**Kick-off memo: planetary gear joint motor, 36:1**

Robotics labs, university groups and small exoskeleton builders order joints from our catalogue one leg or arm at a time. They want a ready motor and planetary gear in one round body, bolted between two links. We plan 1,500 a year.

**Ratings**
- 24 V from the customer's three-phase driver, 30.2 A at most
- 18.9 N m rated, 47.9 N m peak for 2 s, 557 degrees/s without load
- 36:1 overall, as set in customers' controllers
- Payload 9 kg on a level 200 mm arm; the output also takes 1,000 N across and 250 N along its axis
- Backlash 15 arcmin at most

**Limits**
- 85 mm across and 55 mm long over everything except loose leads
- 650 g without driver
- Indoor use and cold stores, down to -20 °C

**What it must fit**
- Front link: 63.6 mm locating bore, six M3 on 69 mm, 5.5 mm screw heads
- Alternative rear link: six M3 on 68 mm
- Driven link: six M4 on 31 mm, three 4 mm dowels on 22 mm, 10 mm pilot
- Driver boards and their cap: four M2 each on 22, 33, 44 and 52 mm, at the rear. The board's chip reads a 6 mm magnet turning on the axis.
- Three phase leads and a temperature sensor pair leave at the rear, beside the driver.

**Money and means**

Works cost should stay under 300 euros, for a catalogue price near 600. We are a turning, milling and gear-cutting shop. We can't grind tooth flanks or nitride, and we have no machine to wind stators.

---

### What the joint has to carry

The payload asks 9 × 9.81 × 0.2 = 17.7 N m, just under the rated 18.9. With the axis upright, the same 17.7 N m tilts the output. At peak torque the rotor must give 47.9 / 36 = 1.33 N m, or about 1.4 with 94% gear efficiency assumed. At 557 degrees/s the rotor turns at about 3,340 rpm.

### Getting 36:1 into 55 mm

One stage with three planets can't do it. Its ring would need 35 times the sun's teeth and its planets 17 times. Three such planets would sit only 15.6 sun diameters apart, so they would overlap. I use two 6:1 stages with fixed rings.

Both stages ahead of the motor would add the first stage's 14.5 mm and give about 60 mm. So the first stage goes inside the stator, and the length is 45.5 mm from the output face to the tips of the board posts.

That needs a hollow stator, which suits an outer rotor. An inner rotor at the full 85 mm, with 4.6 mm walls and 10.8 mm of stator depth, has its air gap at 54.2 mm. Mine is at 60 mm in a 76 mm body. Torque goes with the square of that diameter, so the inner rotor gives 18% less.

### Motor

The core is bought: 60 mm across, 10 mm long, 24 teeth, silicon steel. A bought core saves a lamination tool. Peak torque asks 1.4 / (2π × 0.03² × 0.01) = 25 kPa of shear at the gap. Twenty-eight magnets, 1.5 mm thick, run 0.3 mm outside the core in a 66 mm steel yoke.

Each tooth has 16 turns of 0.6 mm copper, eight coils to a phase, in delta. I estimate 140 rpm per volt: 140 × 24 / 36 = 93 rpm, or 560 degrees/s. One more turn would drop that to 527. Peak torque should take about 26 A.

We can't wind stators, so a contractor's needle winder lays the wire. Varnish then bonds it.

### Gears without ground flanks

| Stage | Teeth: sun, planet, ring | Module | Planets off centre |
|---|---|---|---|
| First | 12, 24, 60 | 0.5 | 9 mm |
| Second | 18, 36, 90 | 0.6 | 16.2 mm |

All planets are 7 mm wide. At peak, each second-stage mesh carries 47.9 / 6 / (3 × 0.0054) = 493 N. The sun's root sees 493 / (7 × 0.6 × 0.31) = 380 MPa. Suns and planets are therefore 16MnCr5, hobbed and case-hardened; bores and seats are ground, flanks stay as hobbed.

Thin rings would warp in hardening, and we could not correct their flanks. They are 42CrMo4, bought at 30 HRC and broached as they are. This also saves a heat treatment.

Planets run on needle cages and hardened pins held at both ends. A second-stage pin carries 47.9 / (3 × 0.0162) = 986 N.

### Bearings on one line

One crossed roller bearing, 40 × 51 × 5 mm, carries the output. Its static limits are 2.7 kN and 62 N m. Two 6 mm ball bearings side by side would be 7 mm longer, and each would take 17.7 / 0.006 = 2,950 N from the tilt. The seats are 0.1 mm shorter than the bearing's rings, so the screws clamp the rings.

The second ring and this bearing share the front cap, bored in one chucking, because an offset between them would eat the backlash. The first carrier runs in a 25 × 32 mm bearing inside the first ring, and its sun is piloted in the output. The rotor has a 10 mm bearing in the rear cover and a 5 mm one in the first carrier. One wave washer takes up the end play of both.

### Aluminium case, steel where teeth run

Outside the rotor's 66.8 mm bore, the housing has 4.6 mm of wall over 15.5 mm of length: about 16 cm³, or 43 g in aluminium and 126 g in steel. The extra 82 g would bring my 582 g sum to 664 g and break the mass limit. The housing and both covers are 6061, turned, milled and anodised. A casting die would save little at 1,500 a year, since tube, registers and seats would be machined anyway. The output carrier and its plate are 7075.

Three 2 mm dowels join the housing to each cover. If the joint hangs by its rear face, the rear three carry 47.9 / (3 × 0.0357) = 447 N each. Their slots are radial, so the registers do the centring. The first ring has two dogs and the second three dowels; retaining compound fills both seats.

### Leads round a spinning rotor

The rotor lies between the winding and the rear face, and the sensing magnet closes the shaft, so the leads can't go through the middle. A small circuit board joins the phases and brings three pads out to 35.1 mm radius, beyond the rotor's 33 mm. From there the leads climb a bay in the housing wall, bend at 4.5 mm radius and run inward under the cover to a slot. A nylon guide keeps them 0.5 mm plus its own wall away from the rotor. Potting in the slot takes the pull. A bead thermistor sits between two coils.

### Building and opening it

1. The first ring goes into the housing.
2. The front cap is built up with bearing, retainer, second ring, output and planets, then screwed on with six M2.5.
3. The first stage slides in from the rear, followed by the wound stator.
4. The rotor is lowered on a guide against the magnets' pull.
5. Lead guide, cover and posts follow, and the slot is potted.

The second stage comes out again after six screws. The motor side doesn't: the potting must be cut first.

### Check against the brief

| Target | Verdict |
|---|---|
| 85 × 55 mm | Met: 76 × 45.5 mm |
| 650 g | Met on paper: the specification aims at 546 g, and my sum of the pieces is about 582 g. To be weighed. |
| 36:1 | Met: 6 × 6 |
| 557 degrees/s at 24 V | 560 estimated; to be tested |
| 47.9 N m for 2 s, within 30.2 A | Gear roots aren't shown to hold: the 380 MPa leaves out the notch, uneven planet loads and the planets' reversed bending, to be worked out against the steels' limits. Torque and the estimated 26 A to be tested |
| 18.9 N m rated | To be tested. At 75 rpm about 22 W of heat from the motor and 9.5 W from the gears need a link that sheds them at 2.1 K/W, a 66 K rise. Free air alone won't hold the rating. At 25 °C the case then passes 90 °C and burns skin: three hot-surface signs are engraved through the housing's black anodising, and the manual calls for a vented guard wherever joint or link can be touched. The rating must be tested under such a guard too. The driver cuts back at 100 °C, which leaves the winding some 9 K above the case; its rise must be worked out first. |
| Payload, 1,000 N, 250 N | The bearing's static limits cover each load alone; combined loads to be tested. Holding the payload level takes 17.7 of the rated 18.9 N m, so it also waits on the rated-torque test. |
| Backlash 15 arcmin | 0.034 mm of play at 16.2 mm gives 7.2; the first stage adds 2.2. About 10 as drawn, 12 expected as hobbed; to be tested |
| -20 °C | Not shown yet. The front cap shrinks 51 × 40 × 11.6 × 10⁻⁶ = 0.024 mm more than the main bearing's outer ring. The bearing's drag has to be worked out and a grease chosen for the cold, then both tested. The yoke's 0.05 mm press loses 0.03 in the cold, and with both parts at their tolerance limits nothing is left of it. So retaining compound goes into that seat too. The rotor's 1.4 N m is 44 N at 31.8 mm radius; on some 400 mm² of seat that is 0.11 MPa, where such compound bears over 5. A tighter press would strain the thin yoke more when warm; the stress of this one when warm has still to be worked out. |
| Links and driver | Met on hole patterns and sizes. The front link must be at least 2 mm thick; its screw heads then clear the barrel by 0.25 mm. The foot that centres it is 63.57 mm, which leaves at least 0.02 mm of play; at 63.6 mm it could jam in the 63.6 mm bore. A rear link must clear the 55 mm raised ring. |
| 300 euros | Not costed; parts, winding and assembly must be priced before release. The bought core, unhardened rings and lack of casting tools serve it. |

These weak spots stay open:
- The rear is open to dust until the driver's cap is on. It needs a shipping cover, which isn't in the model yet.
- There is no brake, so a load falls when power goes. The manual says so, and calls for a brake or a rest on the robot's side that holds more than the payload's 17.7 N m wherever the arm could fall on someone. Customers have yet to be asked whether they can provide one.
- The first sun overhangs its bearing; its deflection at peak is still to be calculated.
- The unhardened ring flanks see an estimated 660 MPa at peak and set the wear life, which needs a sum and an endurance run.
- Winding depends on a contractor, whose samples we must approve.

design.py (build123d, millimetres) builds the pieces and their assembly, and ends with product, the parts list, where each made piece names the folder of its shop programs. Its other words: bodies: what moves as one, the first standing still; joins: how the copies of a body hold; joints: a tree, each at 0 in the pose drawn; flexible: thin and springy; couples: gears, screws, belts and cables; cables: drawn only; order: each copy with the way it comes from, and how far; show: about six seconds of the product at work; stands: false if it is held, hung or bolted down; mounted: what a wall, door or bench holds; planet: wheels on a carrier; part_of: the larger machine; in_place: wound, tied or threaded where it sits; carries: the load of its use; yearly: how many are made in a year; spec: the ratings, loads, sizes and flows of such a product; drives: what moves each axis; tools: tool points with their payload; tolerances: datums, sizes and fits that matter, by piece. Part 1 of 2:

FILE: design.py
"""Planetary joint motor, 76 x 45.5 mm: an outer-rotor brushless motor and two 6:1 stages, without driver.

Every round piece is drawn about Z with its output side down; heights count from the output face toward the rear.
"""
from math import acos, cos, degrees, pi, radians, sin, tan

from build123d import *


# ---------------------------------------------------------------- general
BODY_D = 76
LENGTH = 45.5
RIM_CHAMFER = 0.9
LEAD_IN = 0.3  # on every seat, spigot and bore
EDGE = 0.2
SLIP, REGISTER_PLAY = 0.03, 0.02  # off the hub's arms and the link's seat, and off the two large registers
BEARING_PRESS, BEARING_SLIP, PIN_PRESS = 0.01, 0.01, 0.02  # one ring of each ball bearing is pressed, and the other slides
JOURNAL_PRESS = 0.005  # k5, on the first sun's ground shank
BOND_PLAY = 0.02  # a steel ring slides into its aluminium seat with retaining compound, which holds it when warm too
DOWEL_OVER = 0.01  # every pin and dowel is m6
LIP = 0.8  # the wall that a bearing's outer ring stops on
PITCH = {2: 0.4, 2.5: 0.45, 3: 0.5, 4: 0.7}
CLEARANCE, CLOSE_M3 = {2: 2.2, 2.5: 2.7, 3: 3.4, 4: 4.3}, 3.2
DRILL_POINT = 140
REAMING, REAMER_ROOM = 0.2, 0.6  # the drill before a reamer is so much thinner, and goes so much deeper

# ---------------------------------------------------------------- bearings: bore, outside, width
REAR_BEARING = (10, 15, 4)  # 6700
ROTOR_BEARING = PILOT_BEARING = (5, 11, 4)  # MR115
CARRIER_BEARING = (25, 32, 4)  # 6705
MAIN_BEARING = (40, 51, 5)  # crossed rollers: 2.7 kN or 62 N m at rest, against the payload's 17.7 N m of tilt
RING_SHARE = 0.26  # of a bearing's section, for each ring and for the shoulder that touches it
CLAMP, CLAMP_BAND = 0.1, 0.02  # both seats of the main bearing are so much shorter than its rings, which come up to 0.075 narrow
WAVE_WASHER, WAVE_T, WAVE_FREE, WAVES = (8, 10.8, 0.4), 0.1, 1, 3  # bore, outside, fitted height; 8 N take up the end play of rotor and first carrier


def tight_shaft(bearing):
    return bearing[0] + BEARING_PRESS


def tight_bore(bearing):
    return bearing[1] - BEARING_PRESS


def loose_shaft(bearing):
    return bearing[0] - BEARING_SLIP


def loose_bore(bearing):
    return bearing[1] + BEARING_SLIP


def shaft_shoulder(bearing):
    return round(bearing[0] + RING_SHARE * (bearing[1] - bearing[0]), 1)


def bore_shoulder(bearing):
    return round(bearing[1] - RING_SHARE * (bearing[1] - bearing[0]), 1)


# ---------------------------------------------------------------- gearing
PRESSURE_ANGLE = 20
THINNING = 0.012  # off each tooth: with the needles' play, 10 arcmin of backlash at the output
ROOT_ROUND = 0.25  # of the module, as the hob's tip leaves it
PLANETS = 3
MODULE_1, SUN_1, PLANET_1, RING_1, SHIFT_1 = 0.5, 12, 24, 60, 0.3
MODULE_2, SUN_2, PLANET_2, RING_2 = 0.6, 18, 36, 90
RATIO_1, RATIO_2 = 1 + RING_1 / SUN_1, 1 + RING_2 / SUN_2
ORBIT_1, ORBIT_2 = MODULE_1 * (SUN_1 + PLANET_1) / 2, MODULE_2 * (SUN_2 + PLANET_2) / 2
TOPPING = 0.1  # off the first sun's tips, which keep a land of half a module
SUN_1_TIP, PLANET_1_TIP = MODULE_1 * (SUN_1 + 2 + 2 * SHIFT_1) - TOPPING, MODULE_1 * (PLANET_1 + 2 - 2 * SHIFT_1)
SUN_2_TIP, PLANET_2_TIP = MODULE_2 * (SUN_2 + 2), MODULE_2 * (PLANET_2 + 2)
RING_1_BORE, RING_2_BORE = 29, 53  # tips cut back clear of the planets' roots
RING_1_D, RING_2_D = 35, 60  # a ring can be turned in its seat until its dogs or dowels enter
PLANET_1_W = PLANET_2_W = 7
PIN_1, PIN_2 = (3, 14), (4, 14)  # diameter, length
NEEDLE_1, NEEDLE_2, NEEDLE_PLAY, NEEDLES = 1, 1.5, 0.01, 8
PLANET_1_BORE, PLANET_2_BORE = (pin[0] + DOWEL_OVER + NEEDLE_PLAY + 2 * needle for pin, needle in ((PIN_1, NEEDLE_1), (PIN_2, NEEDLE_2)))
PIN_SLIP = 0.02  # the pins alone locate the two halves of a carrier; they are pressed in one and bonded in the other
PIN_1_SEAT, PIN_2_SEAT = (round(pin[0] + DOWEL_OVER - PIN_PRESS, 2) for pin in (PIN_1, PIN_2))
PIN_1_EYE, PIN_2_EYE = (round(pin[0] + DOWEL_OVER + PIN_SLIP, 2) for pin in (PIN_1, PIN_2))
WASHER_T, END_PLAY = 0.2, 0.1
ROOM_1, ROOM_2 = PLANET_1_W + 2 * WASHER_T + END_PLAY, PLANET_2_W + 2 * WASHER_T + END_PLAY
TIP_GAP = 0.5  # between a planet and its carrier's posts
POCKET_1_R, POCKET_2_R = PLANET_1_TIP / 2 + TIP_GAP, PLANET_2_TIP / 2 + TIP_GAP
TENON, TENON_PLAY = 0.6, 0.08  # the posts are let into the other half, with so much a side for retaining compound to fill
SUN_1_SEAT, SUN_1_KNURL, SUN_1_PRESS = (4.5, 3.5), (4, 2.2), 0.02  # diameter, length
SUN_2_SEAT, SUN_2_KNURL, SUN_2_PRESS = (9, 2.6), (8.4, 2.1), 0.03
KNURL_OVER, SEAT_ROOM = 0.05, 0.2  # a straight knurl rises another 0.15 and cuts its own splines, at any angle
DOG_W, DOG_L, DOG_PLAY, DOG_BORE, DOG_RUN_OUT = 6, 1.8, 0.1, 31.6, 1.6  # two dogs on the first ring reach through the housing's shoulder
KEY_D, KEY_SEAT, KEY_ROOM = 2, 2.06, 0.1  # dowels in the seam round the second ring, each under a tooth
KEYS, KEY_L, KEY_ANGLE = 3, 4, 11 * 180 / RING_2
KEY_GROOVE = KEY_L + 2 * KEY_ROOM
RING_2_GROOVE = KEY_GROOVE + 2 * KEY_ROOM  # deeper than the cap's, on which the dowel stands

# ---------------------------------------------------------------- heights above the output face
NOSE_Z = 0.3
MAIN_Z = 1.4
MAIN_TOP = MAIN_Z + MAIN_BEARING[2]  # retainer and output plate stand on the rings, and their screws draw them down to CLAMP_Z
CLAMP_Z = MAIN_TOP - CLAMP
STAGE_2_Z = 8
JOINT_Z = STAGE_2_Z + ROOM_2  # where cap and housing meet
WEB_Z, WEB_T = 16.5, 2.5
DISC_Z, DISC_T = 18.5, 2
STAGE_1_Z = DISC_Z + DISC_T
PLATE_1_Z = STAGE_1_Z + ROOM_1
PLATE_1_T, PLATE_1_LIP = 5, 1
TUBE_Z = 33.1
CORE_Z = 23.5
ROTOR_Z = 38.7  # the rotor's bright face
FACE_Z = 42.5  # the cover's face
DRUM_Z = 12.7  # front end of the 76 mm drum

# ---------------------------------------------------------------- rear cover
COVER_T, COVER_FLANGE, SEAM = 4.5, 2, 0.1
COVER_Z = FACE_Z - COVER_T
REGISTER_D = 74.4  # both ends of the housing
RAISED_D, RAISED_H = 55, 1.5
RELIEF_H, RELIEF_D, RELIEF_MOUTH = 1.2, 60, 64.6  # room for the rotor; its floor reaches past the rotor's flat face
BOSS_D, BOSS_BORE, BOSS_CHAMFER, COLLAR_D = 17, 13, 0.4, 20
WINDOW_D, WINDOW_R = 51.4, 2
SPOKES, SPOKE_W, SPOKE_ANGLE, SPOKE_SINK, SPOKE_END_D = 4, 4, 67.5, 1, 48
SPOKE_HOLE_CIRCLES, POST_CIRCLE, CAP_HOLE_CIRCLE = (22, 33), 44, 52  # M2, for the driver boards and their cap
POST_D, POST_H, POST_STUD, POST_TIP = 3.9, 4, 2, (3.2, 0.8)  # tip: diameter, length
RIM_SCREWS, RIM_CIRCLE, RECESS_W, RECESS_FLARE, RECESS_BLEND = 8, 71, 5, 1, 2.5
MOUNTS, MOUNT_CIRCLE, MOUNT_ANGLE = 6, 68, 22.5  # M3, to the robot's link; a screw that is too long stops on the housing's wall
MOUNT_MOUTH, SMALL_MOUTH = 3.4, 2.2  # chamfers of the M3 and M2 holes
LEAD_ANGLE = SPOKE_ANGLE + 225
BUMP_X, BUMP_W = 22.6, 10.8
SLOT_X, SLOT_L, SLOT_W, SLOT_R = 23.7, 4.3, 8.4, 1.3
SCREW_SLOT = 1.1  # each screw's hole runs out through the register, under the head
CHANNEL_L, CHANNEL_W, CHANNEL_R, CHANNEL_SKIN = 12.3, 9.4, 1.7, 0.8  # takes the lead guide's arm

# ---------------------------------------------------------------- housing and front cap, inside and front
ROTOR_ROOM_D, BOARD_ROOM_D, LEDGE_Z, TUBE_FOOT_D = 66.8, 63, 22.5, 41
PLANET_ROOM_D, PLATE_ROOM_D, PLATE_ROOM_BACK_D, PLATE_ROOM_Z = 56, 43.8, 38.2, 18.4
BAY_D, BAY_R, BAY_SPAN, TAB_BAY_SPAN, TAB_BAY_W = 73.8, 2.4, 18, 10, 10.4  # the leads' way past the rotor; spans in degrees
GROOVE_DEPTH = 1.7  # under the winding board's tracks and solder joints
SIGNS, SIGN_R, SIGN_LINE, SIGN_DEPTH, SIGN_Z = 3, 8, 0.6, 0.2, 24.5  # hot-surface signs, engraved after anodising, clear of the leads' bay
RIM_THREAD, FRONT_THREAD = 6.5, 5
FRONT_HOLES, FRONT_CIRCLE = 6, 69  # six cap screws, and six M3 for the link between them
FRONT_SCREW_ANGLE, FRONT_MOUNT_ANGLE = LEAD_ANGLE + 20, LEAD_ANGLE - 20
# Three dowels at each end of the housing carry the peak torque, 450 N each; radial slots leave the centring to the registers.
CASE_DOWEL, CASE_DOWEL_DEPTH, CASE_SLOT = (2, 6), 3.7, (2.4, 2.04, 2.5)  # slot: length, width, depth
REAR_DOWEL_CIRCLE = (BODY_D + ROTOR_ROOM_D) / 2  # in the middle of the wall
REAR_DOWEL_ANGLES = (112.5, 247.5, 337.5)  # uneven, so that the cover fits one way only
REAR_SLOT_RUN_OUT = 1.5  # the cover's slots run out through its register, behind the housing's lip
FRONT_DOWEL_ANGLES = tuple(LEAD_ANGLE + a for a in (-60, 60, 180))
CAP_FLANGE, CAP_RECESS = 3.5, 1.5
BARREL_D, BARREL_Z, NOSE_D, NOSE_FOOT_Z = 63, 5, 59, 3.5  # the barrel clears the ISO 4762 heads of the link's M3 screws
BARREL_FOOT_D, BARREL_FOOT_H = 63.6 - SLIP, 1.5  # centres the link, and backs the second ring's dowels
RETAINER_D, RETAINER_T = 59.8, 1.21
RETAINER_SCREWS, RETAINER_CIRCLE, RETAINER_HEAD_D, RETAINER_THREAD = 6, 54.8, 3.6, 4.3  # M2

# ---------------------------------------------------------------- carriers
POST_BORE_1, HUB_1_D, SCREW_CIRCLE_1, SCREW_SEAT_1 = 10, 14.5, 19, (4.2, 2.4)
POST_BORE_2, SCREW_CIRCLE_2, SCREW_SEAT_2 = 18, 29, (7.4, 4.1)
PLATE_2_D, PLATE_2_T = shaft_shoulder(MAIN_BEARING), 2.4  # as wide as its posts, which leaves 3.2 outside each pin
PLATE_2_BACK_D, PLATE_2_STEP = 38, 1  # the rim is stepped down, so that the housing's web stays whole under the tube's foot
PIN_2_DEPTH = 4.5
PILOT_Z, PILOT_RELIEF, SUN_ROOM_D, SUN_ROOM = 3.5, 0.5, 13, 0.4  # the second sun's teeth run clear of the floor
SEAL_GAP, SEAL_L = 0.4, 1.1  # between the output's flange and the cap's lip, full of grease
OUTPUT_HOLES, OUTPUT_CIRCLE, OUTPUT_THREAD = 6, 31, 5  # M4, to the next link
DOWEL_D, DOWEL_DEPTH, DOWEL_CIRCLE = 4, 4, 22  # for the link's 4 x 7 dowels
CENTRE_D, CENTRE_DEPTH = 10, 1.5

# ---------------------------------------------------------------- stator
STATOR_D, CORE_L = 60, 10
STATOR_BORE, GLUE_GAP, NOTCH_D = 38.4, 0.05, 1.5
TEETH, TOOTH_W, ROOT_X, SHOE_X, SHOE_T, SLOT_MOUTH = 24, 2.6, 20.9, 28.6, 0.8, 1.8  # the iron
COAT, COAT_BORE = 0.2, 41.2  # epoxy in the slots and on both ends; the bore and its shoulders are bare
WIRE_D, ENAMELLED_D, WIRE_PITCH, COIL_X = 0.6, 0.62, 0.64, 21.45  # the copper, and over its enamel
LAYERS = (10, 6)  # 16 turns; eight coils a phase in delta give 0.18 ohm between leads, and 140 rpm a volt
PHASE_COILS = ((0, 1), (1, -1), (6, -1), (7, 1), (12, 1), (13, -1), (18, -1), (19, 1))  # tooth and hand, in the order of winding
PHASES, PHASE_STEP = 3, 2 * 360 / TEETH  # the middle phase is connected backward
SHORT_LINK, LONG_LINK = (20.35, 0.2), (19.65, 0.48)  # from coil to coil, ahead of the end turns: height, and bow as a share of the angle spanned
LINK_BEND = 0.9
TAIL_R, TAIL_ANGLE, TAIL_L = 28, 3, 0.4  # a phase's ends: so many degrees from the nearest tooth, and so far through the board
THERMISTOR, THERMISTOR_R, THERMISTOR_Z = (1.2, 3), 25.7, 24.5  # in the slot between two phases
BOARD_T, BOARD_D, BOARD_BORE, BOARD_SPAN = 0.8, 62.4, 49.8, 136  # span in degrees
PAD_X, TAB_MARGIN, TAB_R = 35.1, 1.45, 1
WIRE_HOLE, PHASE_HOLE = 0.8, 1.3  # plated; 0.1 a side round the winding's tinned ends draws the solder through
LINER_T, LINER_PLAY = 0.25, 0.4

# ---------------------------------------------------------------- rotor
POLES, AIR_GAP, MAGNET_T, MAGNET_L, MAGNET_SPAN = 28, 0.3, 1.5, 10, 10.5
YOKE_D, YOKE_L, YOKE_LAP, YOKE_PRESS = 66, 12.4, 3, 0.05
COMB_H, COMB_GAP = 1, MAGNET_SPAN + 0.2  # teeth on the frame space the magnets and take their torque; the gap in degrees
YOKE_BORE = STATOR_D + 2 * (AIR_GAP + MAGNET_T)
FRAME_T, FRAME_BORE = 2, 27
FRAME_Z, FRAME_FLAT_D, FRAME_SLOPE, FRAME_RIM_BORE = 32.5, 59, 2, 61  # the rim
ARMS, FRAME_SPOKE_W, FRAME_RING_D, FRAME_WINDOW_D, FRAME_WINDOW_R = 6, 8, 41, 57, 2.5
HUB_ARM_W, HUB_CORE_D, HUB_WINDOW_R, HUB_FLANGE_D, HUB_FLANGE_T = 4, 15, 1.3, 38, 3
HUB_WINDOW_D = 30  # runs on under the frame
ROTOR_SCREW_CIRCLE, ROTOR_HEAD_D, ROTOR_HEAD_SINK = 32, 4.9, 0.15
ROTOR_BEARING_Z = PLATE_1_Z + PLATE_1_LIP + WAVE_WASHER[2]
HUB_Z = ROTOR_BEARING_Z + ROTOR_BEARING[2]
SENSOR_MAGNET = (6, 2.5)
MAGNET_SEAT = SENSOR_MAGNET[0] + 2 * GLUE_GAP

# ---------------------------------------------------------------- leads
LEAD_D, SLEEVE_D, SENSOR_LEAD_D = 1.5, 2.4, 0.6
PHASE_SPREAD, SENSOR_SPREAD = (-2.6, 0, 2.6), (-1.3, 1.3)
GUIDE_BORE, GUIDE_WALL, GUIDE_PLAY, TROUGH_X, TROUGH_W = 67, 0.8, 0.1, 25.1, 7.4
LEAD_BEND, RISE_X = 3 * LEAD_D, 29  # radius of the two bends, and where the leads begin to rise into the slot
LEAD_Z = COVER_Z + RELIEF_H + GUIDE_WALL + LEAD_D / 2
ELBOW_X, ELBOW_Z = PAD_X - LEAD_BEND, LEAD_Z - LEAD_BEND
POTTING_X, POTTING_Z = 33, 42.4  # how far the potting runs out along the trough, and up the slot

# ---------------------------------------------------------------- pose
ROTOR_ANGLE = 6.5
CARRIER_ANGLE = ROTOR_ANGLE / RATIO_1
OUTPUT_ANGLE = CARRIER_ANGLE / RATIO_2

UP = (Align.CENTER, Align.CENTER, Align.MIN)
DOWN = (Align.CENTER, Align.CENTER, Align.MAX)
OUTWARD = (Align.MIN, Align.CENTER)


# ================================================================ sketches and hole forms
def polar(r, angle):
    return r * cos(radians(angle)), r * sin(radians(angle))


def corners(profile):
    """The (radius, height) corners of a turned profile given as (diameter, height) or (diameter, height, chamfer)."""
    plain = [Vector(p[0] / 2, p[1]) for p in profile]
    points = []
    for i, p in enumerate(profile):
        if len(p) == 2:
            points.append(plain[i])
        else:
            points += [plain[i] + (plain[k % len(plain)] - plain[i]).normalized() * p[2] for k in (i - 1, i + 1)]
    return [(p.X, p.Y) for p in points]


def half_section(profile, base=0):
    with BuildSketch(Plane.XZ) as sketch:
        Polygon(*[(r, z - base) for r, z in corners(profile)], align=None)
    return sketch.sketch


def sleeve(bore, outside, length, chamfer=EDGE):
    return [(outside, 0, chamfer), (outside, length, chamfer), (bore, length, chamfer), (bore, 0, chamfer)]


def tap_drill(size):
    return round(size - PITCH[size], 2)


def drill_depth(size, thread):
    return thread + 1.5 * PITCH[size] + 0.1


def point_length(d):
    return d / 2 / tan(radians(DRILL_POINT / 2))


def blind_hole(d, depth, core, core_depth):
    """A tapped or reamed hole, from its mouth at the origin down to the point of the drill that went before."""
    with BuildPart() as hole:
        revolve(half_section([(0, 0), (d, 0), (d, -depth), (core, -depth), (core, -core_depth), (0, -core_depth - point_length(core))]), Axis.Z)
    return hole.part


def tapped_hole(size, thread):
    return blind_hole(size, thread, tap_drill(size), drill_depth(size, thread))


def reamed_hole(d, depth, under=0):
    return blind_hole(d - under, depth, d - REAMING, depth + REAMER_ROOM)


def dowel_slots(circle, angles, run_out=0):
    with BuildSketch() as sketch:
        with Locations(*[Rot(0, 0, angle) * Pos((circle + run_out) / 2, 0) for angle in angles]):
            SlotOverall(CASE_SLOT[0] + run_out, CASE_SLOT[1])
    return sketch.sketch


def flank(module, teeth, shift, extra, root, tip, steps):
    """One flank of an involute tooth as (radius, half angle), from the root circle to the tip circle; extra thickens it."""
    alpha, pitch = radians(PRESSURE_ANGLE), module * teeth / 2
    base = pitch * cos(alpha)
    at_base = (module * (pi / 2 + 2 * shift * tan(alpha)) + extra) / (2 * pitch) + tan(alpha) - alpha
    start = max(root, base)
    radii = [start + (tip - start) * (k / steps) ** 1.3 for k in range(steps + 1)]
    points = [(r, degrees(at_base - tan(acos(min(base / r, 1))) + acos(min(base / r, 1)))) for r in radii]
    return [(root, points[0][1])] * (root < base) + points


def toothed(teeth, points, hollow=0):
    """A wheel's outline from one flank, with a tooth on +X; the roots are rounded hollow below the flanks."""
    step = 360 / teeth
    (root, foot), (tip, land) = points[0], points[-1]
    with BuildSketch() as sketch:
        with BuildLine():
            for k in range(teeth):
                for side in (-1, 1):
                    curve = [polar(r, k * step + side * a) for r, a in points]
                    if points[1][1] == foot:
                        Line(curve.pop(0), curve[0])
                    Spline(*curve)
                ThreePointArc(polar(tip, k * step - land), polar(tip, k * step), polar(tip, k * step + land))
                ThreePointArc(polar(root, k * step + foot), polar(root - hollow, (k + 0.5) * step), polar(root, (k + 1) * step - foot))
        make_face()
    return sketch.sketch


def spur(module, teeth, shift=0):
    root, tip = module * (teeth / 2 - 1.25 + shift), module * (teeth / 2 + 1 + shift)
    return toothed(teeth, flank(module, teeth, shift, -THINNING, root + ROOT_ROUND * module, tip, 4), ROOT_ROUND * module)


def ring_gap(module, teeth, bore, shift=0):
    return flank(module, teeth, shift, THINNING, bore / 2 - 0.1, module * (teeth / 2 + 1.25 + shift), 3)


def arc_slot(radius, span, width):
    with BuildSketch() as sketch:
        SlotArc(Edge.make_three_point_arc(polar(radius, -span / 2), (radius, 0), polar(radius, span / 2)), width)
    return sketch.sketch


def sector(inner, outer, span):
    """A wedge on +X with straight ends, to cut a gap of span degrees through a ring."""
    with BuildSketch() as sketch:
        Polygon(polar(inner, -span / 2), polar(outer, -span / 2), polar(outer, span / 2), polar(inner, span / 2), align=None)
    return sketch.sketch


def spoked_windows(inner, outer, count, spoke, corner):
    """The windows of a wheel that has a spoke on +X."""
    with BuildSketch() as sketch:
        Circle(outer / 2)
        Circle(inner / 2, mode=Mode.SUBTRACT)
        with PolarLocations(0, count):
            Rectangle(outer, spoke, align=OUTWARD, mode=Mode.SUBTRACT)
        fillet(sketch.vertices(), corner)
    return sketch.sketch


# ================================================================ housing, covers
HOUSING_TOP = FACE_Z - COVER_FLANGE - SEAM
HOUSING = [
    (BODY_D, DRUM_Z, 0.4), (BODY_D, HOUSING_TOP, 0.1), (REGISTER_D, HOUSING_TOP, EDGE), (REGISTER_D, COVER_Z),
    (ROTOR_ROOM_D, COVER_Z, LEAD_IN), (ROTOR_ROOM_D, TUBE_Z), (RING_1_D + BOND_PLAY, TUBE_Z, LEAD_IN), (RING_1_D + BOND_PLAY, STAGE_1_Z),
    (DOG_BORE, STAGE_1_Z), (DOG_BORE, PLATE_ROOM_Z), (PLATE_ROOM_BACK_D, PLATE_ROOM_Z),
    (PLATE_ROOM_BACK_D + 2 * PLATE_2_STEP, PLATE_ROOM_Z - PLATE_2_STEP), (PLATE_ROOM_D, PLATE_ROOM_Z - PLATE_2_STEP), (PLATE_ROOM_D, WEB_Z),
    (PLANET_ROOM_D, WEB_Z), (PLANET_ROOM_D, JOINT_Z), (REGISTER_D, JOINT_Z), (REGISTER_D, DRUM_Z, EDGE)]
TUBE_D = STATOR_BORE - 2 * GLUE_GAP
FLOOR_Z = WEB_Z + WEB_T
GROOVE_Z = FLOOR_Z - GROOVE_DEPTH
MOTOR_ROOM = [
    (TUBE_D - 2 * LEAD_IN, TUBE_Z), (TUBE_D, TUBE_Z - LEAD_IN), (TUBE_D, CORE_Z), (TUBE_FOOT_D, CORE_Z), (TUBE_FOOT_D, FLOOR_Z),
    (BOARD_ROOM_D, FLOOR_Z), (BOARD_ROOM_D, LEDGE_Z), (ROTOR_ROOM_D, LEDGE_Z), (ROTOR_ROOM_D, TUBE_Z)]


def bay(span, play=0):
    """Narrower at its mouth than within, so that the lead guide can't come out toward the rotor."""
    return arc_slot(BAY_D / 2 - BAY_R, span, 2 * (BAY_R - play))


def tab_bay():
    with BuildSketch() as sketch:
        add(bay(TAB_BAY_SPAN))
        with Locations((TAIL_R - BAY_R, 0)):
            RectangleRounded(BAY_D / 2 - TAIL_R + BAY_R - 0.5, TAB_BAY_W, BAY_R, align=OUTWARD)
    return sketch.sketch


def board_groove():
    return arc_slot(TAIL_R, 2 * (2 * PHASE_STEP + TAIL_ANGLE), 2 * BAY_R)


def dog_notch():
    with BuildSketch() as sketch:
        with Locations((RING_1_D / 2 + DOG_RUN_OUT, 0)):
            RectangleRounded(DOG_W + DOG_RUN_OUT, DOG_W + DOG_PLAY, DOG_RUN_OUT, align=(Align.MAX, Align.CENTER))
    return sketch.sketch


def sign_outline():
    """A triangle with its point on +Y, round three waves over a line."""
    with BuildSketch() as sketch:
        Polygon(*[polar(SIGN_R, angle) for angle in (90, 210, 330)], align=None)
        fillet(sketch.vertices(), SIGN_LINE)
        Polygon(*[polar(SIGN_R - 2 * SIGN_LINE, angle) for angle in (90, 210, 330)], align=None, mode=Mode.SUBTRACT)
        with Locations((0, -2.2)):
            Rectangle(6, SIGN_LINE)
        for x in (-1.5, 0, 1.5):
            near, far = ([(x + side + 0.3 * sin(pi * k / 2), 0.7 * k - 1.3) for k in range(5)] for side in (-SIGN_LINE / 2, SIGN_LINE / 2))
            with BuildLine():
                Spline(*near)
                Line(near[-1], far[-1])
                Spline(*far)
                Line(far[0], near[0])
            make_face()
    return sketch.sketch


def hot_sign():
    """What the engraving takes off the drum on +X; the triangle points to the rear."""
    with BuildPart() as sign:
        with BuildSketch(Plane.YZ.offset(BODY_D / 2 - 2)):
            add(sign_outline())
        extrude(amount=4)
        Cylinder(BODY_D / 2 - SIGN_DEPTH, LENGTH, mode=Mode.SUBTRACT)
    return sign.part


def make_housing():
    """The drum, a web, and the tube that has the stator outside and the first ring inside."""
    with BuildPart() as housing:
        revolve(half_section(HOUSING, DRUM_Z), Axis.Z)
        revolve(half_section(MOTOR_ROOM, DRUM_Z), Axis.Z, mode=Mode.SUBTRACT)
        with BuildSketch(Plane.XY.offset(LEDGE_Z - DRUM_Z)):
            add(bay(BAY_SPAN), rotation=LEAD_ANGLE)
        extrude(amount=COVER_Z - LEDGE_Z, mode=Mode.SUBTRACT)
        with BuildSketch(Plane.XY.offset(GROOVE_Z - DRUM_Z)):
            add([tab_bay(), board_groove()], rotation=LEAD_ANGLE)
        extrude(amount=LEDGE_Z - GROOVE_Z, mode=Mode.SUBTRACT)
        with BuildSketch(), PolarLocations(0, 2):
            add(dog_notch())
        extrude(amount=STAGE_1_Z + LEAD_IN - DRUM_Z, mode=Mode.SUBTRACT)
        with Locations((0, 0, COVER_Z - DRUM_Z)):
            with PolarLocations(RIM_CIRCLE / 2, RIM_SCREWS):
                add(tapped_hole(2.5, RIM_THREAD), mode=Mode.SUBTRACT)
            with Locations(*[polar(REAR_DOWEL_CIRCLE / 2, angle) for angle in REAR_DOWEL_ANGLES]):
                add(reamed_hole(CASE_DOWEL[0], CASE_DOWEL_DEPTH), mode=Mode.SUBTRACT)
        with Locations((0, 0, JOINT_Z - DRUM_Z)):
            with PolarLocations(FRONT_CIRCLE / 2, FRONT_HOLES, FRONT_SCREW_ANGLE):
                add(tapped_hole(2.5, FRONT_THREAD), rotation=(180, 0, 0), mode=Mode.SUBTRACT)
            with PolarLocations(FRONT_CIRCLE / 2, FRONT_HOLES, FRONT_MOUNT_ANGLE):
                add(tapped_hole(3, FRONT_THREAD), rotation=(180, 0, 0), mode=Mode.SUBTRACT)
            with Locations(*[polar(FRONT_CIRCLE / 2, angle) for angle in FRONT_DOWEL_ANGLES]):
                add(reamed_hole(CASE_DOWEL[0], CASE_DOWEL_DEPTH), rotation=(180, 0, 0), mode=Mode.SUBTRACT)
        with Locations((0, 0, SIGN_Z - DRUM_Z)), PolarLocations(0, SIGNS, LEAD_ANGLE + 180 / SIGNS):
            add(hot_sign(), mode=Mode.SUBTRACT)
    return housing.part


RAISED_Z = FACE_Z + RAISED_H
SPOKE_Z = FACE_Z - SPOKE_SINK
REAR_Z = RAISED_Z - LIP - REAR_BEARING[2]
REAR_LIP_Z = RAISED_Z - LIP
ROOF_Z = FACE_Z - CHANNEL_SKIN
COVER = [
    (REGISTER_D - REGISTER_PLAY, COVER_Z, LEAD_IN), (REGISTER_D - REGISTER_PLAY, FACE_Z - COVER_FLANGE), (BODY_D, FACE_Z - COVER_FLANGE),
    (BODY_D, FACE_Z, RIM_CHAMFER), (RAISED_D, FACE_Z), (RAISED_D, RAISED_Z, EDGE), (BOSS_BORE, RAISED_Z), (BOSS_BORE, REAR_LIP_Z),
    (loose_bore(REAR_BEARING), REAR_LIP_Z), (loose_bore(REAR_BEARING), COVER_Z + RELIEF_H, LEAD_IN), (RELIEF_D, COVER_Z + RELIEF_H), (RELIEF_MOUTH, COVER_Z)]
BOSS_EDGE = [(BOSS_D, RAISED_Z - BOSS_CHAMFER), (BOSS_D, RAISED_Z), (BOSS_D - 2 * BOSS_CHAMFER, RAISED_Z)]


def cover_windows():
    """Four windows; in one of them a wall bulges in round the lead slot."""
    with BuildSketch() as sketch:
        Circle(WINDOW_D / 2 - WINDOW_R)
        Circle(COLLAR_D / 2 + WINDOW_R, mode=Mode.SUBTRACT)
        with PolarLocations(0, SPOKES):
            Rectangle(WINDOW_D, SPOKE_W + 2 * WINDOW_R, align=OUTWARD, mode=Mode.SUBTRACT)
        with PolarLocations(BUMP_X - WINDOW_R, 1, LEAD_ANGLE - SPOKE_ANGLE):
            RectangleRounded(2 * BUMP_W, BUMP_W + 2 * WINDOW_R, 2 * WINDOW_R, align=OUTWARD, mode=Mode.SUBTRACT)
        offset(amount=WINDOW_R)
    return sketch.sketch.rotate(Axis.Z, SPOKE_ANGLE)


def spoke_sink():
    """Where the spokes and the collar lie below the raised ring."""
    with BuildSketch() as sketch:
        with PolarLocations(0, SPOKES, SPOKE_ANGLE):
            Rectangle(WINDOW_D, 3 * SPOKE_W, align=OUTWARD)
        Circle(COLLAR_D / 2 + SPOKE_W)
        Circle(SPOKE_END_D / 2, mode=Mode.INTERSECT)
        Circle(BOSS_D / 2, mode=Mode.SUBTRACT)
    return sketch.sketch


def screw_recess(circle, rim, flare):
    """A recess for a button head on +X, open to the rim, where it flares."""
    with BuildSketch() as sketch:
        with Locations((circle / 2, 0)):
            Circle(RECESS_W / 2)
            Rectangle(RECESS_W, RECESS_W, align=OUTWARD)
        with Locations((rim / 2 - flare, 0)):
            Polygon((0, -RECESS_W / 2), (RECESS_W, -1.5 * RECESS_W), (RECESS_W, 1.5 * RECESS_W), (0, RECESS_W / 2), align=None)
        fillet([v for v in sketch.vertices() if abs(v.X - rim / 2 + flare) < 0.001], RECESS_BLEND)
    return sketch.sketch


def screw_slot():
    with BuildSketch() as sketch:
        with Locations((RIM_CIRCLE / 2 + SCREW_SLOT / 2, 0)):
            SlotCenterToCenter(SCREW_SLOT, CLEARANCE[2.5])
    return sketch.sketch


def lead_slot():
    with BuildSketch() as sketch:
        with Locations((SLOT_X, 0)):
            RectangleRounded(SLOT_L, SLOT_W, SLOT_R, align=OUTWARD)
    return sketch.sketch


def lead_channel(play=0):
    with BuildSketch() as sketch:
        with Locations((SLOT_X + play, 0)):
            RectangleRounded(CHANNEL_L - 2 * play, CHANNEL_W - 2 * play, CHANNEL_R - play, align=OUTWARD)
    return sketch.sketch


def make_rear_cover():
    with BuildPart() as cover:
        revolve(half_section(COVER, COVER_Z), Axis.Z)
        extrude(cover_windows(), COVER_T + RAISED_H, mode=Mode.SUBTRACT)
        with BuildSketch(Plane.XY.offset(SPOKE_Z - COVER_Z)):
            add(spoke_sink())
        extrude(amount=SPOKE_SINK + RAISED_H, mode=Mode.SUBTRACT)
        revolve(half_section(BOSS_EDGE, COVER_Z), Axis.Z, mode=Mode.SUBTRACT)
        with BuildSketch(Plane.XY.offset(COVER_T - COVER_FLANGE)):
            with PolarLocations(0, RIM_SCREWS):
                add(screw_recess(RIM_CIRCLE, BODY_D, RECESS_FLARE))
        extrude(amount=COVER_FLANGE, mode=Mode.SUBTRACT)
        extrude(lead_slot().rotate(Axis.Z, LEAD_ANGLE), COVER_T + RAISED_H, mode=Mode.SUBTRACT)
        extrude(lead_channel().rotate(Axis.Z, LEAD_ANGLE), ROOF_Z - COVER_Z, mode=Mode.SUBTRACT)
        extrude(dowel_slots(REAR_DOWEL_CIRCLE, REAR_DOWEL_ANGLES, REAR_SLOT_RUN_OUT), CASE_SLOT[2], mode=Mode.SUBTRACT)
        with BuildSketch(), PolarLocations(0, RIM_SCREWS):
            add(screw_slot())
        extrude(amount=COVER_T, mode=Mode.SUBTRACT)
        with Locations((0, 0, COVER_T)), PolarLocations(MOUNT_CIRCLE / 2, MOUNTS, MOUNT_ANGLE):
            CounterSinkHole(3 / 2, MOUNT_MOUTH / 2, counter_sink_angle=90)
        for circle, z in (*((circle, SPOKE_Z) for circle in SPOKE_HOLE_CIRCLES), (CAP_HOLE_CIRCLE, RAISED_Z)):
            with Locations((0, 0, z - COVER_Z)), PolarLocations(circle / 2, SPOKES, SPOKE_ANGLE):
                CounterSinkHole(2 / 2, SMALL_MOUTH / 2, counter_sink_angle=90)
        with PolarLocations(POST_CIRCLE / 2, SPOKES, SPOKE_ANGLE):
            Hole(2 / 2)
    return cover.part


CAP_FACE_Z = JOINT_Z - CAP_FLANGE
CAP = [
    (NOSE_D, NOSE_Z, 0.5), (NOSE_D, NOSE_FOOT_Z), (BARREL_D - 3, NOSE_FOOT_Z), (BARREL_D, BARREL_Z),
    (BARREL_D, CAP_FACE_Z - BARREL_FOOT_H), (BARREL_FOOT_D, CAP_FACE_Z - BARREL_FOOT_H + LEAD_IN), (BARREL_FOOT_D, CAP_FACE_Z),
    (REGISTER_D - REGISTER_PLAY, CAP_FACE_Z, EDGE), (REGISTER_D - REGISTER_PLAY, JOINT_Z, LEAD_IN),
    (RING_2_D + BOND_PLAY, JOINT_Z, LEAD_IN), (RING_2_D + BOND_PLAY, CLAMP_Z), (MAIN_BEARING[1] + BOND_PLAY, CLAMP_Z, LEAD_IN),
    (MAIN_BEARING[1] + BOND_PLAY, MAIN_Z), (bore_shoulder(MAIN_BEARING), MAIN_Z), (bore_shoulder(MAIN_BEARING), NOSE_Z, EDGE)]


def make_front_cap():
    """Holds the second ring and the main bearing on one axis"""
    with BuildPart() as cap:
        revolve(half_section(CAP, NOSE_Z), Axis.Z)
        with BuildSketch(Plane.XY.offset(CAP_FACE_Z - NOSE_Z)):
            with PolarLocations(0, FRONT_HOLES, FRONT_SCREW_ANGLE):
                add(screw_recess(FRONT_CIRCLE, REGISTER_D, RECESS_FLARE))
        extrude(amount=CAP_RECESS, mode=Mode.SUBTRACT)
        with PolarLocations(FRONT_CIRCLE / 2, FRONT_HOLES, FRONT_SCREW_ANGLE):
            Hole(CLEARANCE[2.5] / 2)
        with PolarLocations(FRONT_CIRCLE / 2, FRONT_HOLES, FRONT_MOUNT_ANGLE):
            Hole(CLEARANCE[3] / 2)
        with Locations((0, 0, JOINT_Z - NOSE_Z)), PolarLocations(RING_2_D / 2, KEYS, KEY_ANGLE):
            Cylinder(KEY_SEAT / 2, KEY_GROOVE, align=DOWN, mode=Mode.SUBTRACT)
        with BuildSketch(Plane.XY.offset(JOINT_Z - NOSE_Z)):
            add(dowel_slots(FRONT_CIRCLE, FRONT_DOWEL_ANGLES))
        extrude(amount=-CASE_SLOT[2], mode=Mode.SUBTRACT)
        with Locations((0, 0, CLAMP_Z - NOSE_Z)), PolarLocations(RETAINER_CIRCLE / 2, RETAINER_SCREWS):
            add(tapped_hole(2, RETAINER_THREAD), mode=Mode.SUBTRACT)
    return cap.part


def make_bearing_retainer():
    """Clamps the main bearing's outer ring; the second ring stands on it and covers its screws"""
    with BuildPart() as retainer:
        with BuildSketch():
            Circle(RETAINER_D / 2)
            Circle(bore_shoulder(MAIN_BEARING) / 2, mode=Mode.SUBTRACT)
        extrude(amount=RETAINER_T)
        with Locations((0, 0, RETAINER_T)), PolarLocations(RETAINER_CIRCLE / 2, RETAINER_SCREWS):
            CounterSinkHole(CLEARANCE[2] / 2, RETAINER_HEAD_D / 2, counter_sink_angle=90)
    return retainer.part


# ================================================================ stator
def stator_slot():
    """The coated slot between the tooth on +X and the next, from mouth to mouth."""
    half = 180 / TEETH
    mouth = [Vector(r, COAT - SLOT_MOUTH / 2).rotate(Axis.Z, half) for r in (STATOR_D / 2 + 1, STATOR_D / 2 - SHOE_T - COAT)]
    near = [*mouth, Vector(SHOE_X - COAT, TOOTH_W / 2 + COAT), Vector(ROOT_X + COAT, TOOTH_W / 2 + COAT)]
    far = [Vector(p.X, -p.Y).rotate(Axis.Z, 2 * half) for p in reversed(near)]
    return [(p.X, p.Y) for p in near + far]


def make_stator_core():
    """A bonded stack of silicon steel, drawn with its epoxy coat and without its sheets"""
    with BuildPart() as core:
        with BuildSketch(Plane.XY.offset(-COAT)):
            Circle(STATOR_D / 2)
            with PolarLocations(0, TEETH):
                Polygon(*stator_slot(), align=None, mode=Mode.SUBTRACT)
            Circle(STATOR_BORE / 2, mode=Mode.SUBTRACT)
            with Locations((STATOR_BORE / 2, 0)):
                Circle(NOTCH_D / 2, mode=Mode.SUBTRACT)
        extrude(amount=CORE_L + 2 * COAT)
        with Locations((0, 0, -COAT), (0, 0, CORE_L)):
            Cylinder(COAT_BORE / 2, COAT, align=UP, mode=Mode.SUBTRACT)
    return core.part


def coil_runs(tooth, hand):
    """Where the wire runs along a tooth, in the order of winding: out along the first layer, back along the second."""
    side = hand * (TOOTH_W / 2 + COAT + WIRE_PITCH / 2)
    first = [(COIL_X + k * WIRE_PITCH / 2, side if k % 2 else -side) for k in range(2 * LAYERS[0])]
    side += hand * WIRE_PITCH
    second = [(first[-1][0] - (k or -1) * WIRE_PITCH / 2, side if k % 2 else -side) for k in range(2 * LAYERS[1])]
    return [Vector(p).rotate(Axis.Z, 360 * tooth / TEETH) for p in first + second]


def phase_ends(phase=0):
    """Where a phase's start and end go through the winding board."""
    start, end = TAIL_ANGLE, 360 * (PHASE_COILS[-1][0] + 1) / TEETH - TAIL_ANGLE
    return [Vector(polar(TAIL_R, angle + phase * PHASE_STEP)) for angle in (start, end)]


def wire_link(a, b, z, leaves=-1, arrives=1, bow=0):
    """From the upright run at a, across at height z, to the one at b; leaves and arrives: up or down; bow: degrees off the chord."""
    chord, level, up = (b - a).normalized() * LINK_BEND, Vector(0, 0, z - CORE_Z), Vector(0, 0, LINK_BEND)
    return [a + level - up * leaves, a + level + chord.rotate(Axis.Z, -bow), b + level - chord.rotate(Axis.Z, bow), b + level + up * arrives]


def winding_points():
    """One phase from end to end, as the points where straights and arcs meet."""
    coils = [coil_runs(*coil) for coil in PHASE_COILS]
    (start, end), tip, rear = phase_ends(), Vector(0, 0, FLOOR_Z - TAIL_L - CORE_Z), Vector(0, 0, CORE_L)
    points = [start + tip, *wire_link(start, coils[0][0], SHORT_LINK[0], leaves=1)]
    for k, runs in enumerate(coils):
        for n, (a, b) in enumerate(zip(runs, runs[1:])):
            points += [a, b] if n % 2 else [a + rear, b + rear]
        if k + 1 < len(coils):
            a, b = runs[-1], coils[k + 1][0]
            z, bow = LONG_LINK if k % 2 else SHORT_LINK
            points += wire_link(a, b, z, bow=bow * a.get_angle(b))
    return [*points, *wire_link(coils[-1][-1], end, SHORT_LINK[0], arrives=-1), end + tip]


def winding_path():
    points, heading, edges = winding_points(), Vector(0, 0, 1), []
    for a, b in zip(points, points[1:]):
        straight = (b - a).normalized().cross(heading).length < 1e-6
        edges.append(Edge.make_line(a, b) if straight else Edge.make_tangent_arc(a, heading, b))
        heading = edges[-1] % 1
    return edges


def make_winding():
    """One phase: eight coils of one enamelled wire, wound on the core."""
    path = winding_path()
    with BuildPart() as winding:
        with BuildSketch(Plane(path[0] @ 0)):
            Circle(ENAMELLED_D / 2)
        sweep(path=Wire(path))
    return winding.part


def board_outline():
    with BuildSketch() as sketch:
        Circle(BOARD_D / 2)
        Circle(BOARD_BORE / 2, mode=Mode.SUBTRACT)
        add(sector(0.001, 2 * BOARD_D, BOARD_SPAN), mode=Mode.INTERSECT)
        with Locations((TAIL_R - TAB_MARGIN, 0)):
            RectangleRounded(PAD_X - TAIL_R + 2 * TAB_MARGIN, 2 * (PHASE_SPREAD[-1] + TAB_MARGIN), TAB_MARGIN, align=OUTWARD)
        fillet([v for v in sketch.vertices() if Vector(v).length < BOARD_D / 2 + 0.001], TAB_R)
    return sketch.sketch


def make_winding_board():
    """Joins the six ends of the phases in delta, and to the three leads; bedded in epoxy on the housing's web"""
    with BuildPart() as board:
        extrude(board_outline(), BOARD_T)
        with Locations(*[end for phase in range(PHASES) for end in phase_ends(phase)]):
            Hole(WIRE_HOLE / 2)
        with Locations(*[(PAD_X, y) for y in PHASE_SPREAD]):
            Hole(PHASE_HOLE / 2)
    return board.part


LINER_D, LINER_BORE = BOARD_BORE - LINER_PLAY, TUBE_FOOT_D + LINER_PLAY


def make_insulating_ring():
    """Keeps the wire between the coils off the housing's web"""
    with BuildPart() as ring:
        with BuildSketch():
            Circle(LINER_D / 2)
            Circle(LINER_BORE / 2, mode=Mode.SUBTRACT)
        extrude(amount=LINER_T)
    return ring.part


def elbow(start, end, radius, top):
    """All that lies outside a bend of this radius round the rotor's rim, from x = start to end; heights from the ledge."""
    z, top = ELBOW_Z - LEDGE_Z, top - LEDGE_Z
    with BuildSketch(Plane.XZ) as sketch:
        with BuildLine():
            Polyline((ELBOW_X, z + radius), (0, z + radius), (0, top), (BODY_D, top), (BODY_D, 0), (ELBOW_X + radius, 0), (ELBOW_X + radius, z))
            CenterArc((ELBOW_X, z), radius, 0, 90)
        make_face()
        with Locations((start, 0)):
            Rectangle(end - start, top, align=(Align.MIN, Align.MIN), mode=Mode.INTERSECT)
    return sketch.sketch


TROUGH_R = LEAD_BEND - LEAD_D / 2


def make_lead_guide():
    """A trough between the leads and the rotor: up the housing's bay, round the rim, and in under the cover's slot"""
    with BuildPart() as guide:
        extrude(lead_channel(GUIDE_PLAY), ROOF_Z - LEDGE_Z)
        extrude(elbow(SLOT_X, BAY_D / 2, TROUGH_R - GUIDE_WALL, ROOF_Z - GUIDE_PLAY), CHANNEL_W, both=True, mode=Mode.INTERSECT)
        with BuildSketch():
            add(bay(BAY_SPAN, GUIDE_PLAY))
            Circle(GUIDE_BORE / 2, mode=Mode.SUBTRACT)
            Rectangle(ELBOW_X + TROUGH_R - GUIDE_WALL, CHANNEL_W - 2 * GUIDE_PLAY, align=OUTWARD, mode=Mode.SUBTRACT)
        extrude(amount=COVER_Z - GUIDE_PLAY - LEDGE_Z)
        extrude(elbow(TROUGH_X, BAY_D / 2, TROUGH_R, ROOF_Z), TROUGH_W / 2, both=True, mode=Mode.SUBTRACT)
    return guide.part


def make_lead_potting():
    """Fills the trough and the slot: it bonds 8 mm of each lead, and the guide's arm, to the cover"""
    z, leads = LEAD_Z - LEDGE_Z, [(y, LEAD_D) for y in PHASE_SPREAD] + [(y, SENSOR_LEAD_D) for y in SENSOR_SPREAD]
    with BuildPart() as potting:
        extrude(elbow(TROUGH_X, POTTING_X, TROUGH_R, ROOF_Z), TROUGH_W / 2, both=True)
        with BuildSketch(Plane.XY.offset(ROOF_Z - LEDGE_Z)):
            add(lead_slot())
        extrude(amount=POTTING_Z - ROOF_Z)
        for y, d in leads:
            with BuildLine(Plane.XZ.offset(-y)) as lead:
                CenterArc((ELBOW_X, z - LEAD_BEND), LEAD_BEND, 0, 90)
                Line((ELBOW_X, z), (RISE_X, z))
                CenterArc((RISE_X, z + LEAD_BEND), LEAD_BEND, 270, -90)
            with BuildSketch(Plane((PAD_X, y, z - LEAD_BEND))):
                Circle(d / 2 + GLUE_GAP)
            sweep(path=lead.wire(), mode=Mode.SUBTRACT)
    return potting.part


# ================================================================ rotor
FRAME_SEAT_Z = ROTOR_Z - FRAME_T
YOKE_Z = FRAME_Z + YOKE_LAP - YOKE_L
FRAME = [
    (YOKE_BORE + YOKE_PRESS, FRAME_Z, LEAD_IN), (YOKE_BORE + YOKE_PRESS, FRAME_Z + YOKE_LAP), (YOKE_D, FRAME_Z + YOKE_LAP),
    (YOKE_D, ROTOR_Z - FRAME_SLOPE), (FRAME_FLAT_D, ROTOR_Z), (FRAME_BORE, ROTOR_Z), (FRAME_BORE, FRAME_SEAT_Z, LEAD_IN),
    (FRAME_RIM_BORE - 2, FRAME_SEAT_Z), (FRAME_RIM_BORE, FRAME_SEAT_Z - 1), (FRAME_RIM_BORE, FRAME_Z)]
YOKE = sleeve(YOKE_BORE, YOKE_D, YOKE_L)


def frame_windows():
    return spoked_windows(FRAME_RING_D, FRAME_WINDOW_D, ARMS, FRAME_SPOKE_W, FRAME_WINDOW_R)


def magnet_gap():
    return sector(FRAME_RIM_BORE / 2 - 2, YOKE_BORE / 2 + 2, COMB_GAP)


def make_rotor_frame():
    with BuildPart() as frame:
        revolve(half_section(FRAME, FRAME_Z), Axis.Z)
        extrude(frame_windows(), ROTOR_Z - FRAME_Z, mode=Mode.SUBTRACT)
        with BuildSketch(), PolarLocations(0, POLES):
            add(magnet_gap())
        extrude(amount=COMB_H, mode=Mode.SUBTRACT)
        with Locations((0, 0, ROTOR_Z - FRAME_Z)), PolarLocations(ROTOR_SCREW_CIRCLE / 2, ARMS):
            CounterSinkHole(CLOSE_M3 / 2, ROTOR_HEAD_D / 2 + ROTOR_HEAD_SINK, counter_sink_angle=90)
    return frame.part


HUB_FLANGE_Z = FRAME_SEAT_Z - HUB_FLANGE_T
HUB_STEP_Z = HUB_Z + SUN_1_SEAT[1] + SEAT_ROOM
HUB = [
    (shaft_shoulder(ROTOR_BEARING), HUB_Z), (shaft_shoulder(ROTOR_BEARING), HUB_FLANGE_Z), (HUB_FLANGE_D, HUB_FLANGE_Z, EDGE), (HUB_FLANGE_D, FRAME_SEAT_Z, EDGE),
    (FRAME_BORE - SLIP, FRAME_SEAT_Z), (FRAME_BORE - SLIP, ROTOR_Z, 0.1), (shaft_shoulder(REAR_BEARING), ROTOR_Z),
    (shaft_shoulder(REAR_BEARING), REAR_Z), (tight_shaft(REAR_BEARING), REAR_Z), (tight_shaft(REAR_BEARING), RAISED_Z, LEAD_IN),
    (MAGNET_SEAT, RAISED_Z), (MAGNET_SEAT, RAISED_Z - SENSOR_MAGNET[1]), (SUN_1_KNURL[0], RAISED_Z - SENSOR_MAGNET[1]),
    (SUN_1_KNURL[0], HUB_STEP_Z + EDGE), (SUN_1_SEAT[0], HUB_STEP_Z), (SUN_1_SEAT[0], HUB_Z, LEAD_IN)]


def hub_windows():
    return spoked_windows(HUB_CORE_D, HUB_WINDOW_D, ARMS, HUB_ARM_W, HUB_WINDOW_R)

def make_rotor_hub():
    """Six arms centre the frame, which is screwed to the ring below them."""
    with BuildPart() as hub:
        revolve(half_section(HUB, HUB_Z), Axis.Z)
        extrude(hub_windows(), RAISED_Z - HUB_Z, mode=Mode.SUBTRACT)
        with PolarLocations(ROTOR_SCREW_CIRCLE / 2, ARMS):
            Hole(3 / 2)
    return hub.part


def make_rotor_yoke():
    with BuildPart() as yoke:
        revolve(half_section(YOKE), Axis.Z)
    return yoke.part


# ================================================================ gears and carriers
def shank(seat, knurl, press, z):
    """From z up: a ground seat that centres the pinion, and a knurled tip that bars it from slipping."""
    step, tip = z + seat[1], z + seat[1] + knurl[1]
    return [(seat[0] + press, z), (seat[0] + press, step - LEAD_IN), (knurl[0] + KNURL_OVER, step), (knurl[0] + KNURL_OVER, tip, LEAD_IN), (0, tip), (0, 0)]


PLANET_1_Z, PLANET_2_Z = STAGE_1_Z + (ROOM_1 - PLANET_1_W) / 2, STAGE_2_Z + (ROOM_2 - PLANET_2_W) / 2
SUN_1_W, SUN_1_SEAT_Z = ROTOR_BEARING_Z - PLANET_1_Z, HUB_Z - PLANET_1_Z
SUN_2_FOOT, SUN_2_SEAT_Z = STAGE_2_Z - PILOT_Z, JOINT_Z - PILOT_Z  # journal and shoulder lie below the teeth
SUN_1_JOURNAL = ROTOR_BEARING[0] + JOURNAL_PRESS
SUN_1_SHAFT = [
    (SUN_1_TIP, 0, LEAD_IN), (SUN_1_TIP, SUN_1_W), (SUN_1_JOURNAL, SUN_1_W), (SUN_1_JOURNAL, SUN_1_SEAT_Z - LEAD_IN),
    *shank(SUN_1_SEAT, SUN_1_KNURL, SUN_1_PRESS, SUN_1_SEAT_Z)]
SUN_2_SHAFT = [
    (loose_shaft(PILOT_BEARING), 0, LEAD_IN), (loose_shaft(PILOT_BEARING), PILOT_BEARING[2]), (shaft_shoulder(PILOT_BEARING), PILOT_BEARING[2]),
    (shaft_shoulder(PILOT_BEARING), SUN_2_FOOT), (SUN_2_TIP, SUN_2_FOOT, LEAD_IN), (SUN_2_TIP, SUN_2_SEAT_Z),
    *shank(SUN_2_SEAT, SUN_2_KNURL, SUN_2_PRESS, SUN_2_SEAT_Z)]
PLANET_1_BLANK = sleeve(PLANET_1_BORE, PLANET_1_TIP, PLANET_1_W)
PLANET_2_BLANK = sleeve(PLANET_2_BORE, PLANET_2_TIP, PLANET_2_W)
RING_1_Z, RING_2_Z = STAGE_1_Z - DOG_L, MAIN_TOP + RETAINER_T
RING_2_W = JOINT_Z - END_PLAY - RING_2_Z
RING_1_BLANK = [
    (RING_1_D - 2 * LEAD_IN, RING_1_Z, EDGE), (RING_1_D - 2 * LEAD_IN, STAGE_1_Z), (RING_1_D, STAGE_1_Z + LEAD_IN), (RING_1_D, TUBE_Z, EDGE),
    (loose_bore(CARRIER_BEARING), TUBE_Z, LEAD_IN), (loose_bore(CARRIER_BEARING), PLATE_1_Z + LEAD_IN), (RING_1_BORE, PLATE_1_Z + LEAD_IN, LEAD_IN),
    (RING_1_BORE, STAGE_1_Z), (DOG_BORE, STAGE_1_Z), (DOG_BORE, RING_1_Z)]
RING_2_BLANK = sleeve(RING_2_BORE, RING_2_D, RING_2_W, LEAD_IN)
RING_1_GAP, RING_2_GAP = ring_gap(MODULE_1, RING_1, RING_1_BORE, -SHIFT_1), ring_gap(MODULE_2, RING_2, RING_2_BORE)


def sun(shaft, outline):
    with BuildPart() as gear:
        revolve(half_section(shaft), Axis.Z)
        extrude(outline, LENGTH, mode=Mode.INTERSECT)
    return gear.part


def make_first_sun():
    """Its ground shank is the rotor's front journal too."""
    return sun(SUN_1_SHAFT, spur(MODULE_1, SUN_1, SHIFT_1).rotate(Axis.Z, 180 / SUN_1))


def make_second_sun():
    return sun(SUN_2_SHAFT, spur(MODULE_2, SUN_2).rotate(Axis.Z, 180 / SUN_2))


def make_first_planet():
    with BuildPart() as planet:
        revolve(half_section(PLANET_1_BLANK), Axis.Z)
        extrude(spur(MODULE_1, PLANET_1, -SHIFT_1), PLANET_1_W, mode=Mode.INTERSECT)
    return planet.part


def make_second_planet():
    with BuildPart() as planet:
        revolve(half_section(PLANET_2_BLANK), Axis.Z)
        extrude(spur(MODULE_2, PLANET_2), PLANET_2_W, mode=Mode.INTERSECT)
    return planet.part


def between_dogs():
    with BuildSketch() as sketch:
        Circle(RING_1_D / 2 + DOG_W / 2)
        Circle(DOG_BORE / 2 - DOG_W / 2, mode=Mode.SUBTRACT)
        Rectangle(2 * RING_1_D, DOG_W, mode=Mode.SUBTRACT)
    return sketch.sketch


def make_first_ring():
    """A steel sleeve with the teeth and the carrier bearing's seat on one axis."""
    with BuildPart() as ring:
        revolve(half_section(RING_1_BLANK, RING_1_Z), Axis.Z)
        extrude(toothed(RING_1, RING_1_GAP), TUBE_Z - RING_1_Z, mode=Mode.SUBTRACT)
        extrude(between_dogs(), DOG_L, mode=Mode.SUBTRACT)
    return ring.part


def make_second_ring():
    with BuildPart() as ring:
        revolve(half_section(RING_2_BLANK), Axis.Z)
        extrude(toothed(RING_2, RING_2_GAP), RING_2_W, mode=Mode.SUBTRACT)
        with Locations((0, 0, JOINT_Z - RING_2_Z)), PolarLocations(RING_2_D / 2, KEYS, KEY_ANGLE):
            Cylinder(KEY_SEAT / 2, RING_2_GROOVE, align=DOWN, mode=Mode.SUBTRACT)
    return ring.part


POST_ANGLE = 180 / PLANETS
CARRIER_STEP_Z = JOINT_Z + SUN_2_SEAT[1] + SEAT_ROOM
CARRIER = [
    (HUB_1_D, JOINT_Z, LEAD_IN), (HUB_1_D, DISC_Z), (CARRIER_BEARING[0], DISC_Z, EDGE), (CARRIER_BEARING[0], PLATE_1_Z + TENON, EDGE),
    (POST_BORE_1, PLATE_1_Z + TENON), (POST_BORE_1, STAGE_1_Z), (SUN_2_KNURL[0], STAGE_1_Z), (SUN_2_KNURL[0], CARRIER_STEP_Z + EDGE),
    (SUN_2_SEAT[0], CARRIER_STEP_Z), (SUN_2_SEAT[0], JOINT_Z, LEAD_IN)]
PLATE_1_SEAT_Z, PLATE_1_TOP = PLATE_1_Z + PLATE_1_LIP, PLATE_1_Z + PLATE_1_T
PLATE_1 = [
    (shaft_shoulder(CARRIER_BEARING), PLATE_1_Z), (shaft_shoulder(CARRIER_BEARING), PLATE_1_SEAT_Z), (tight_shaft(CARRIER_BEARING), PLATE_1_SEAT_Z),
    (tight_shaft(CARRIER_BEARING), PLATE_1_TOP, LEAD_IN), (loose_bore(ROTOR_BEARING), PLATE_1_TOP, LEAD_IN), (loose_bore(ROTOR_BEARING), PLATE_1_SEAT_Z),
    (bore_shoulder(ROTOR_BEARING), PLATE_1_SEAT_Z), (bore_shoulder(ROTOR_BEARING), PLATE_1_Z)]
OUTPUT_D, OUTPUT_SEAT_D = bore_shoulder(MAIN_BEARING) - 2 * SEAL_GAP, MAIN_BEARING[0] - BOND_PLAY
OUTPUT = [
    (OUTPUT_D, 0, LEAD_IN), (OUTPUT_D, SEAL_L), (shaft_shoulder(MAIN_BEARING), SEAL_L), (shaft_shoulder(MAIN_BEARING), MAIN_Z),
    (OUTPUT_SEAT_D, MAIN_Z), (OUTPUT_SEAT_D, STAGE_2_Z, LEAD_IN), (SUN_ROOM_D, STAGE_2_Z), (SUN_ROOM_D, STAGE_2_Z - SUN_ROOM),
    (tight_bore(PILOT_BEARING), STAGE_2_Z - SUN_ROOM, LEAD_IN), (tight_bore(PILOT_BEARING), PILOT_Z), (bore_shoulder(PILOT_BEARING), PILOT_Z),
    (bore_shoulder(PILOT_BEARING), PILOT_Z - PILOT_RELIEF), (0, PILOT_Z - PILOT_RELIEF), (0, CENTRE_DEPTH), (CENTRE_D, CENTRE_DEPTH), (CENTRE_D, 0, LEAD_IN)]
PLATE_2_TOP = JOINT_Z + PLATE_2_T
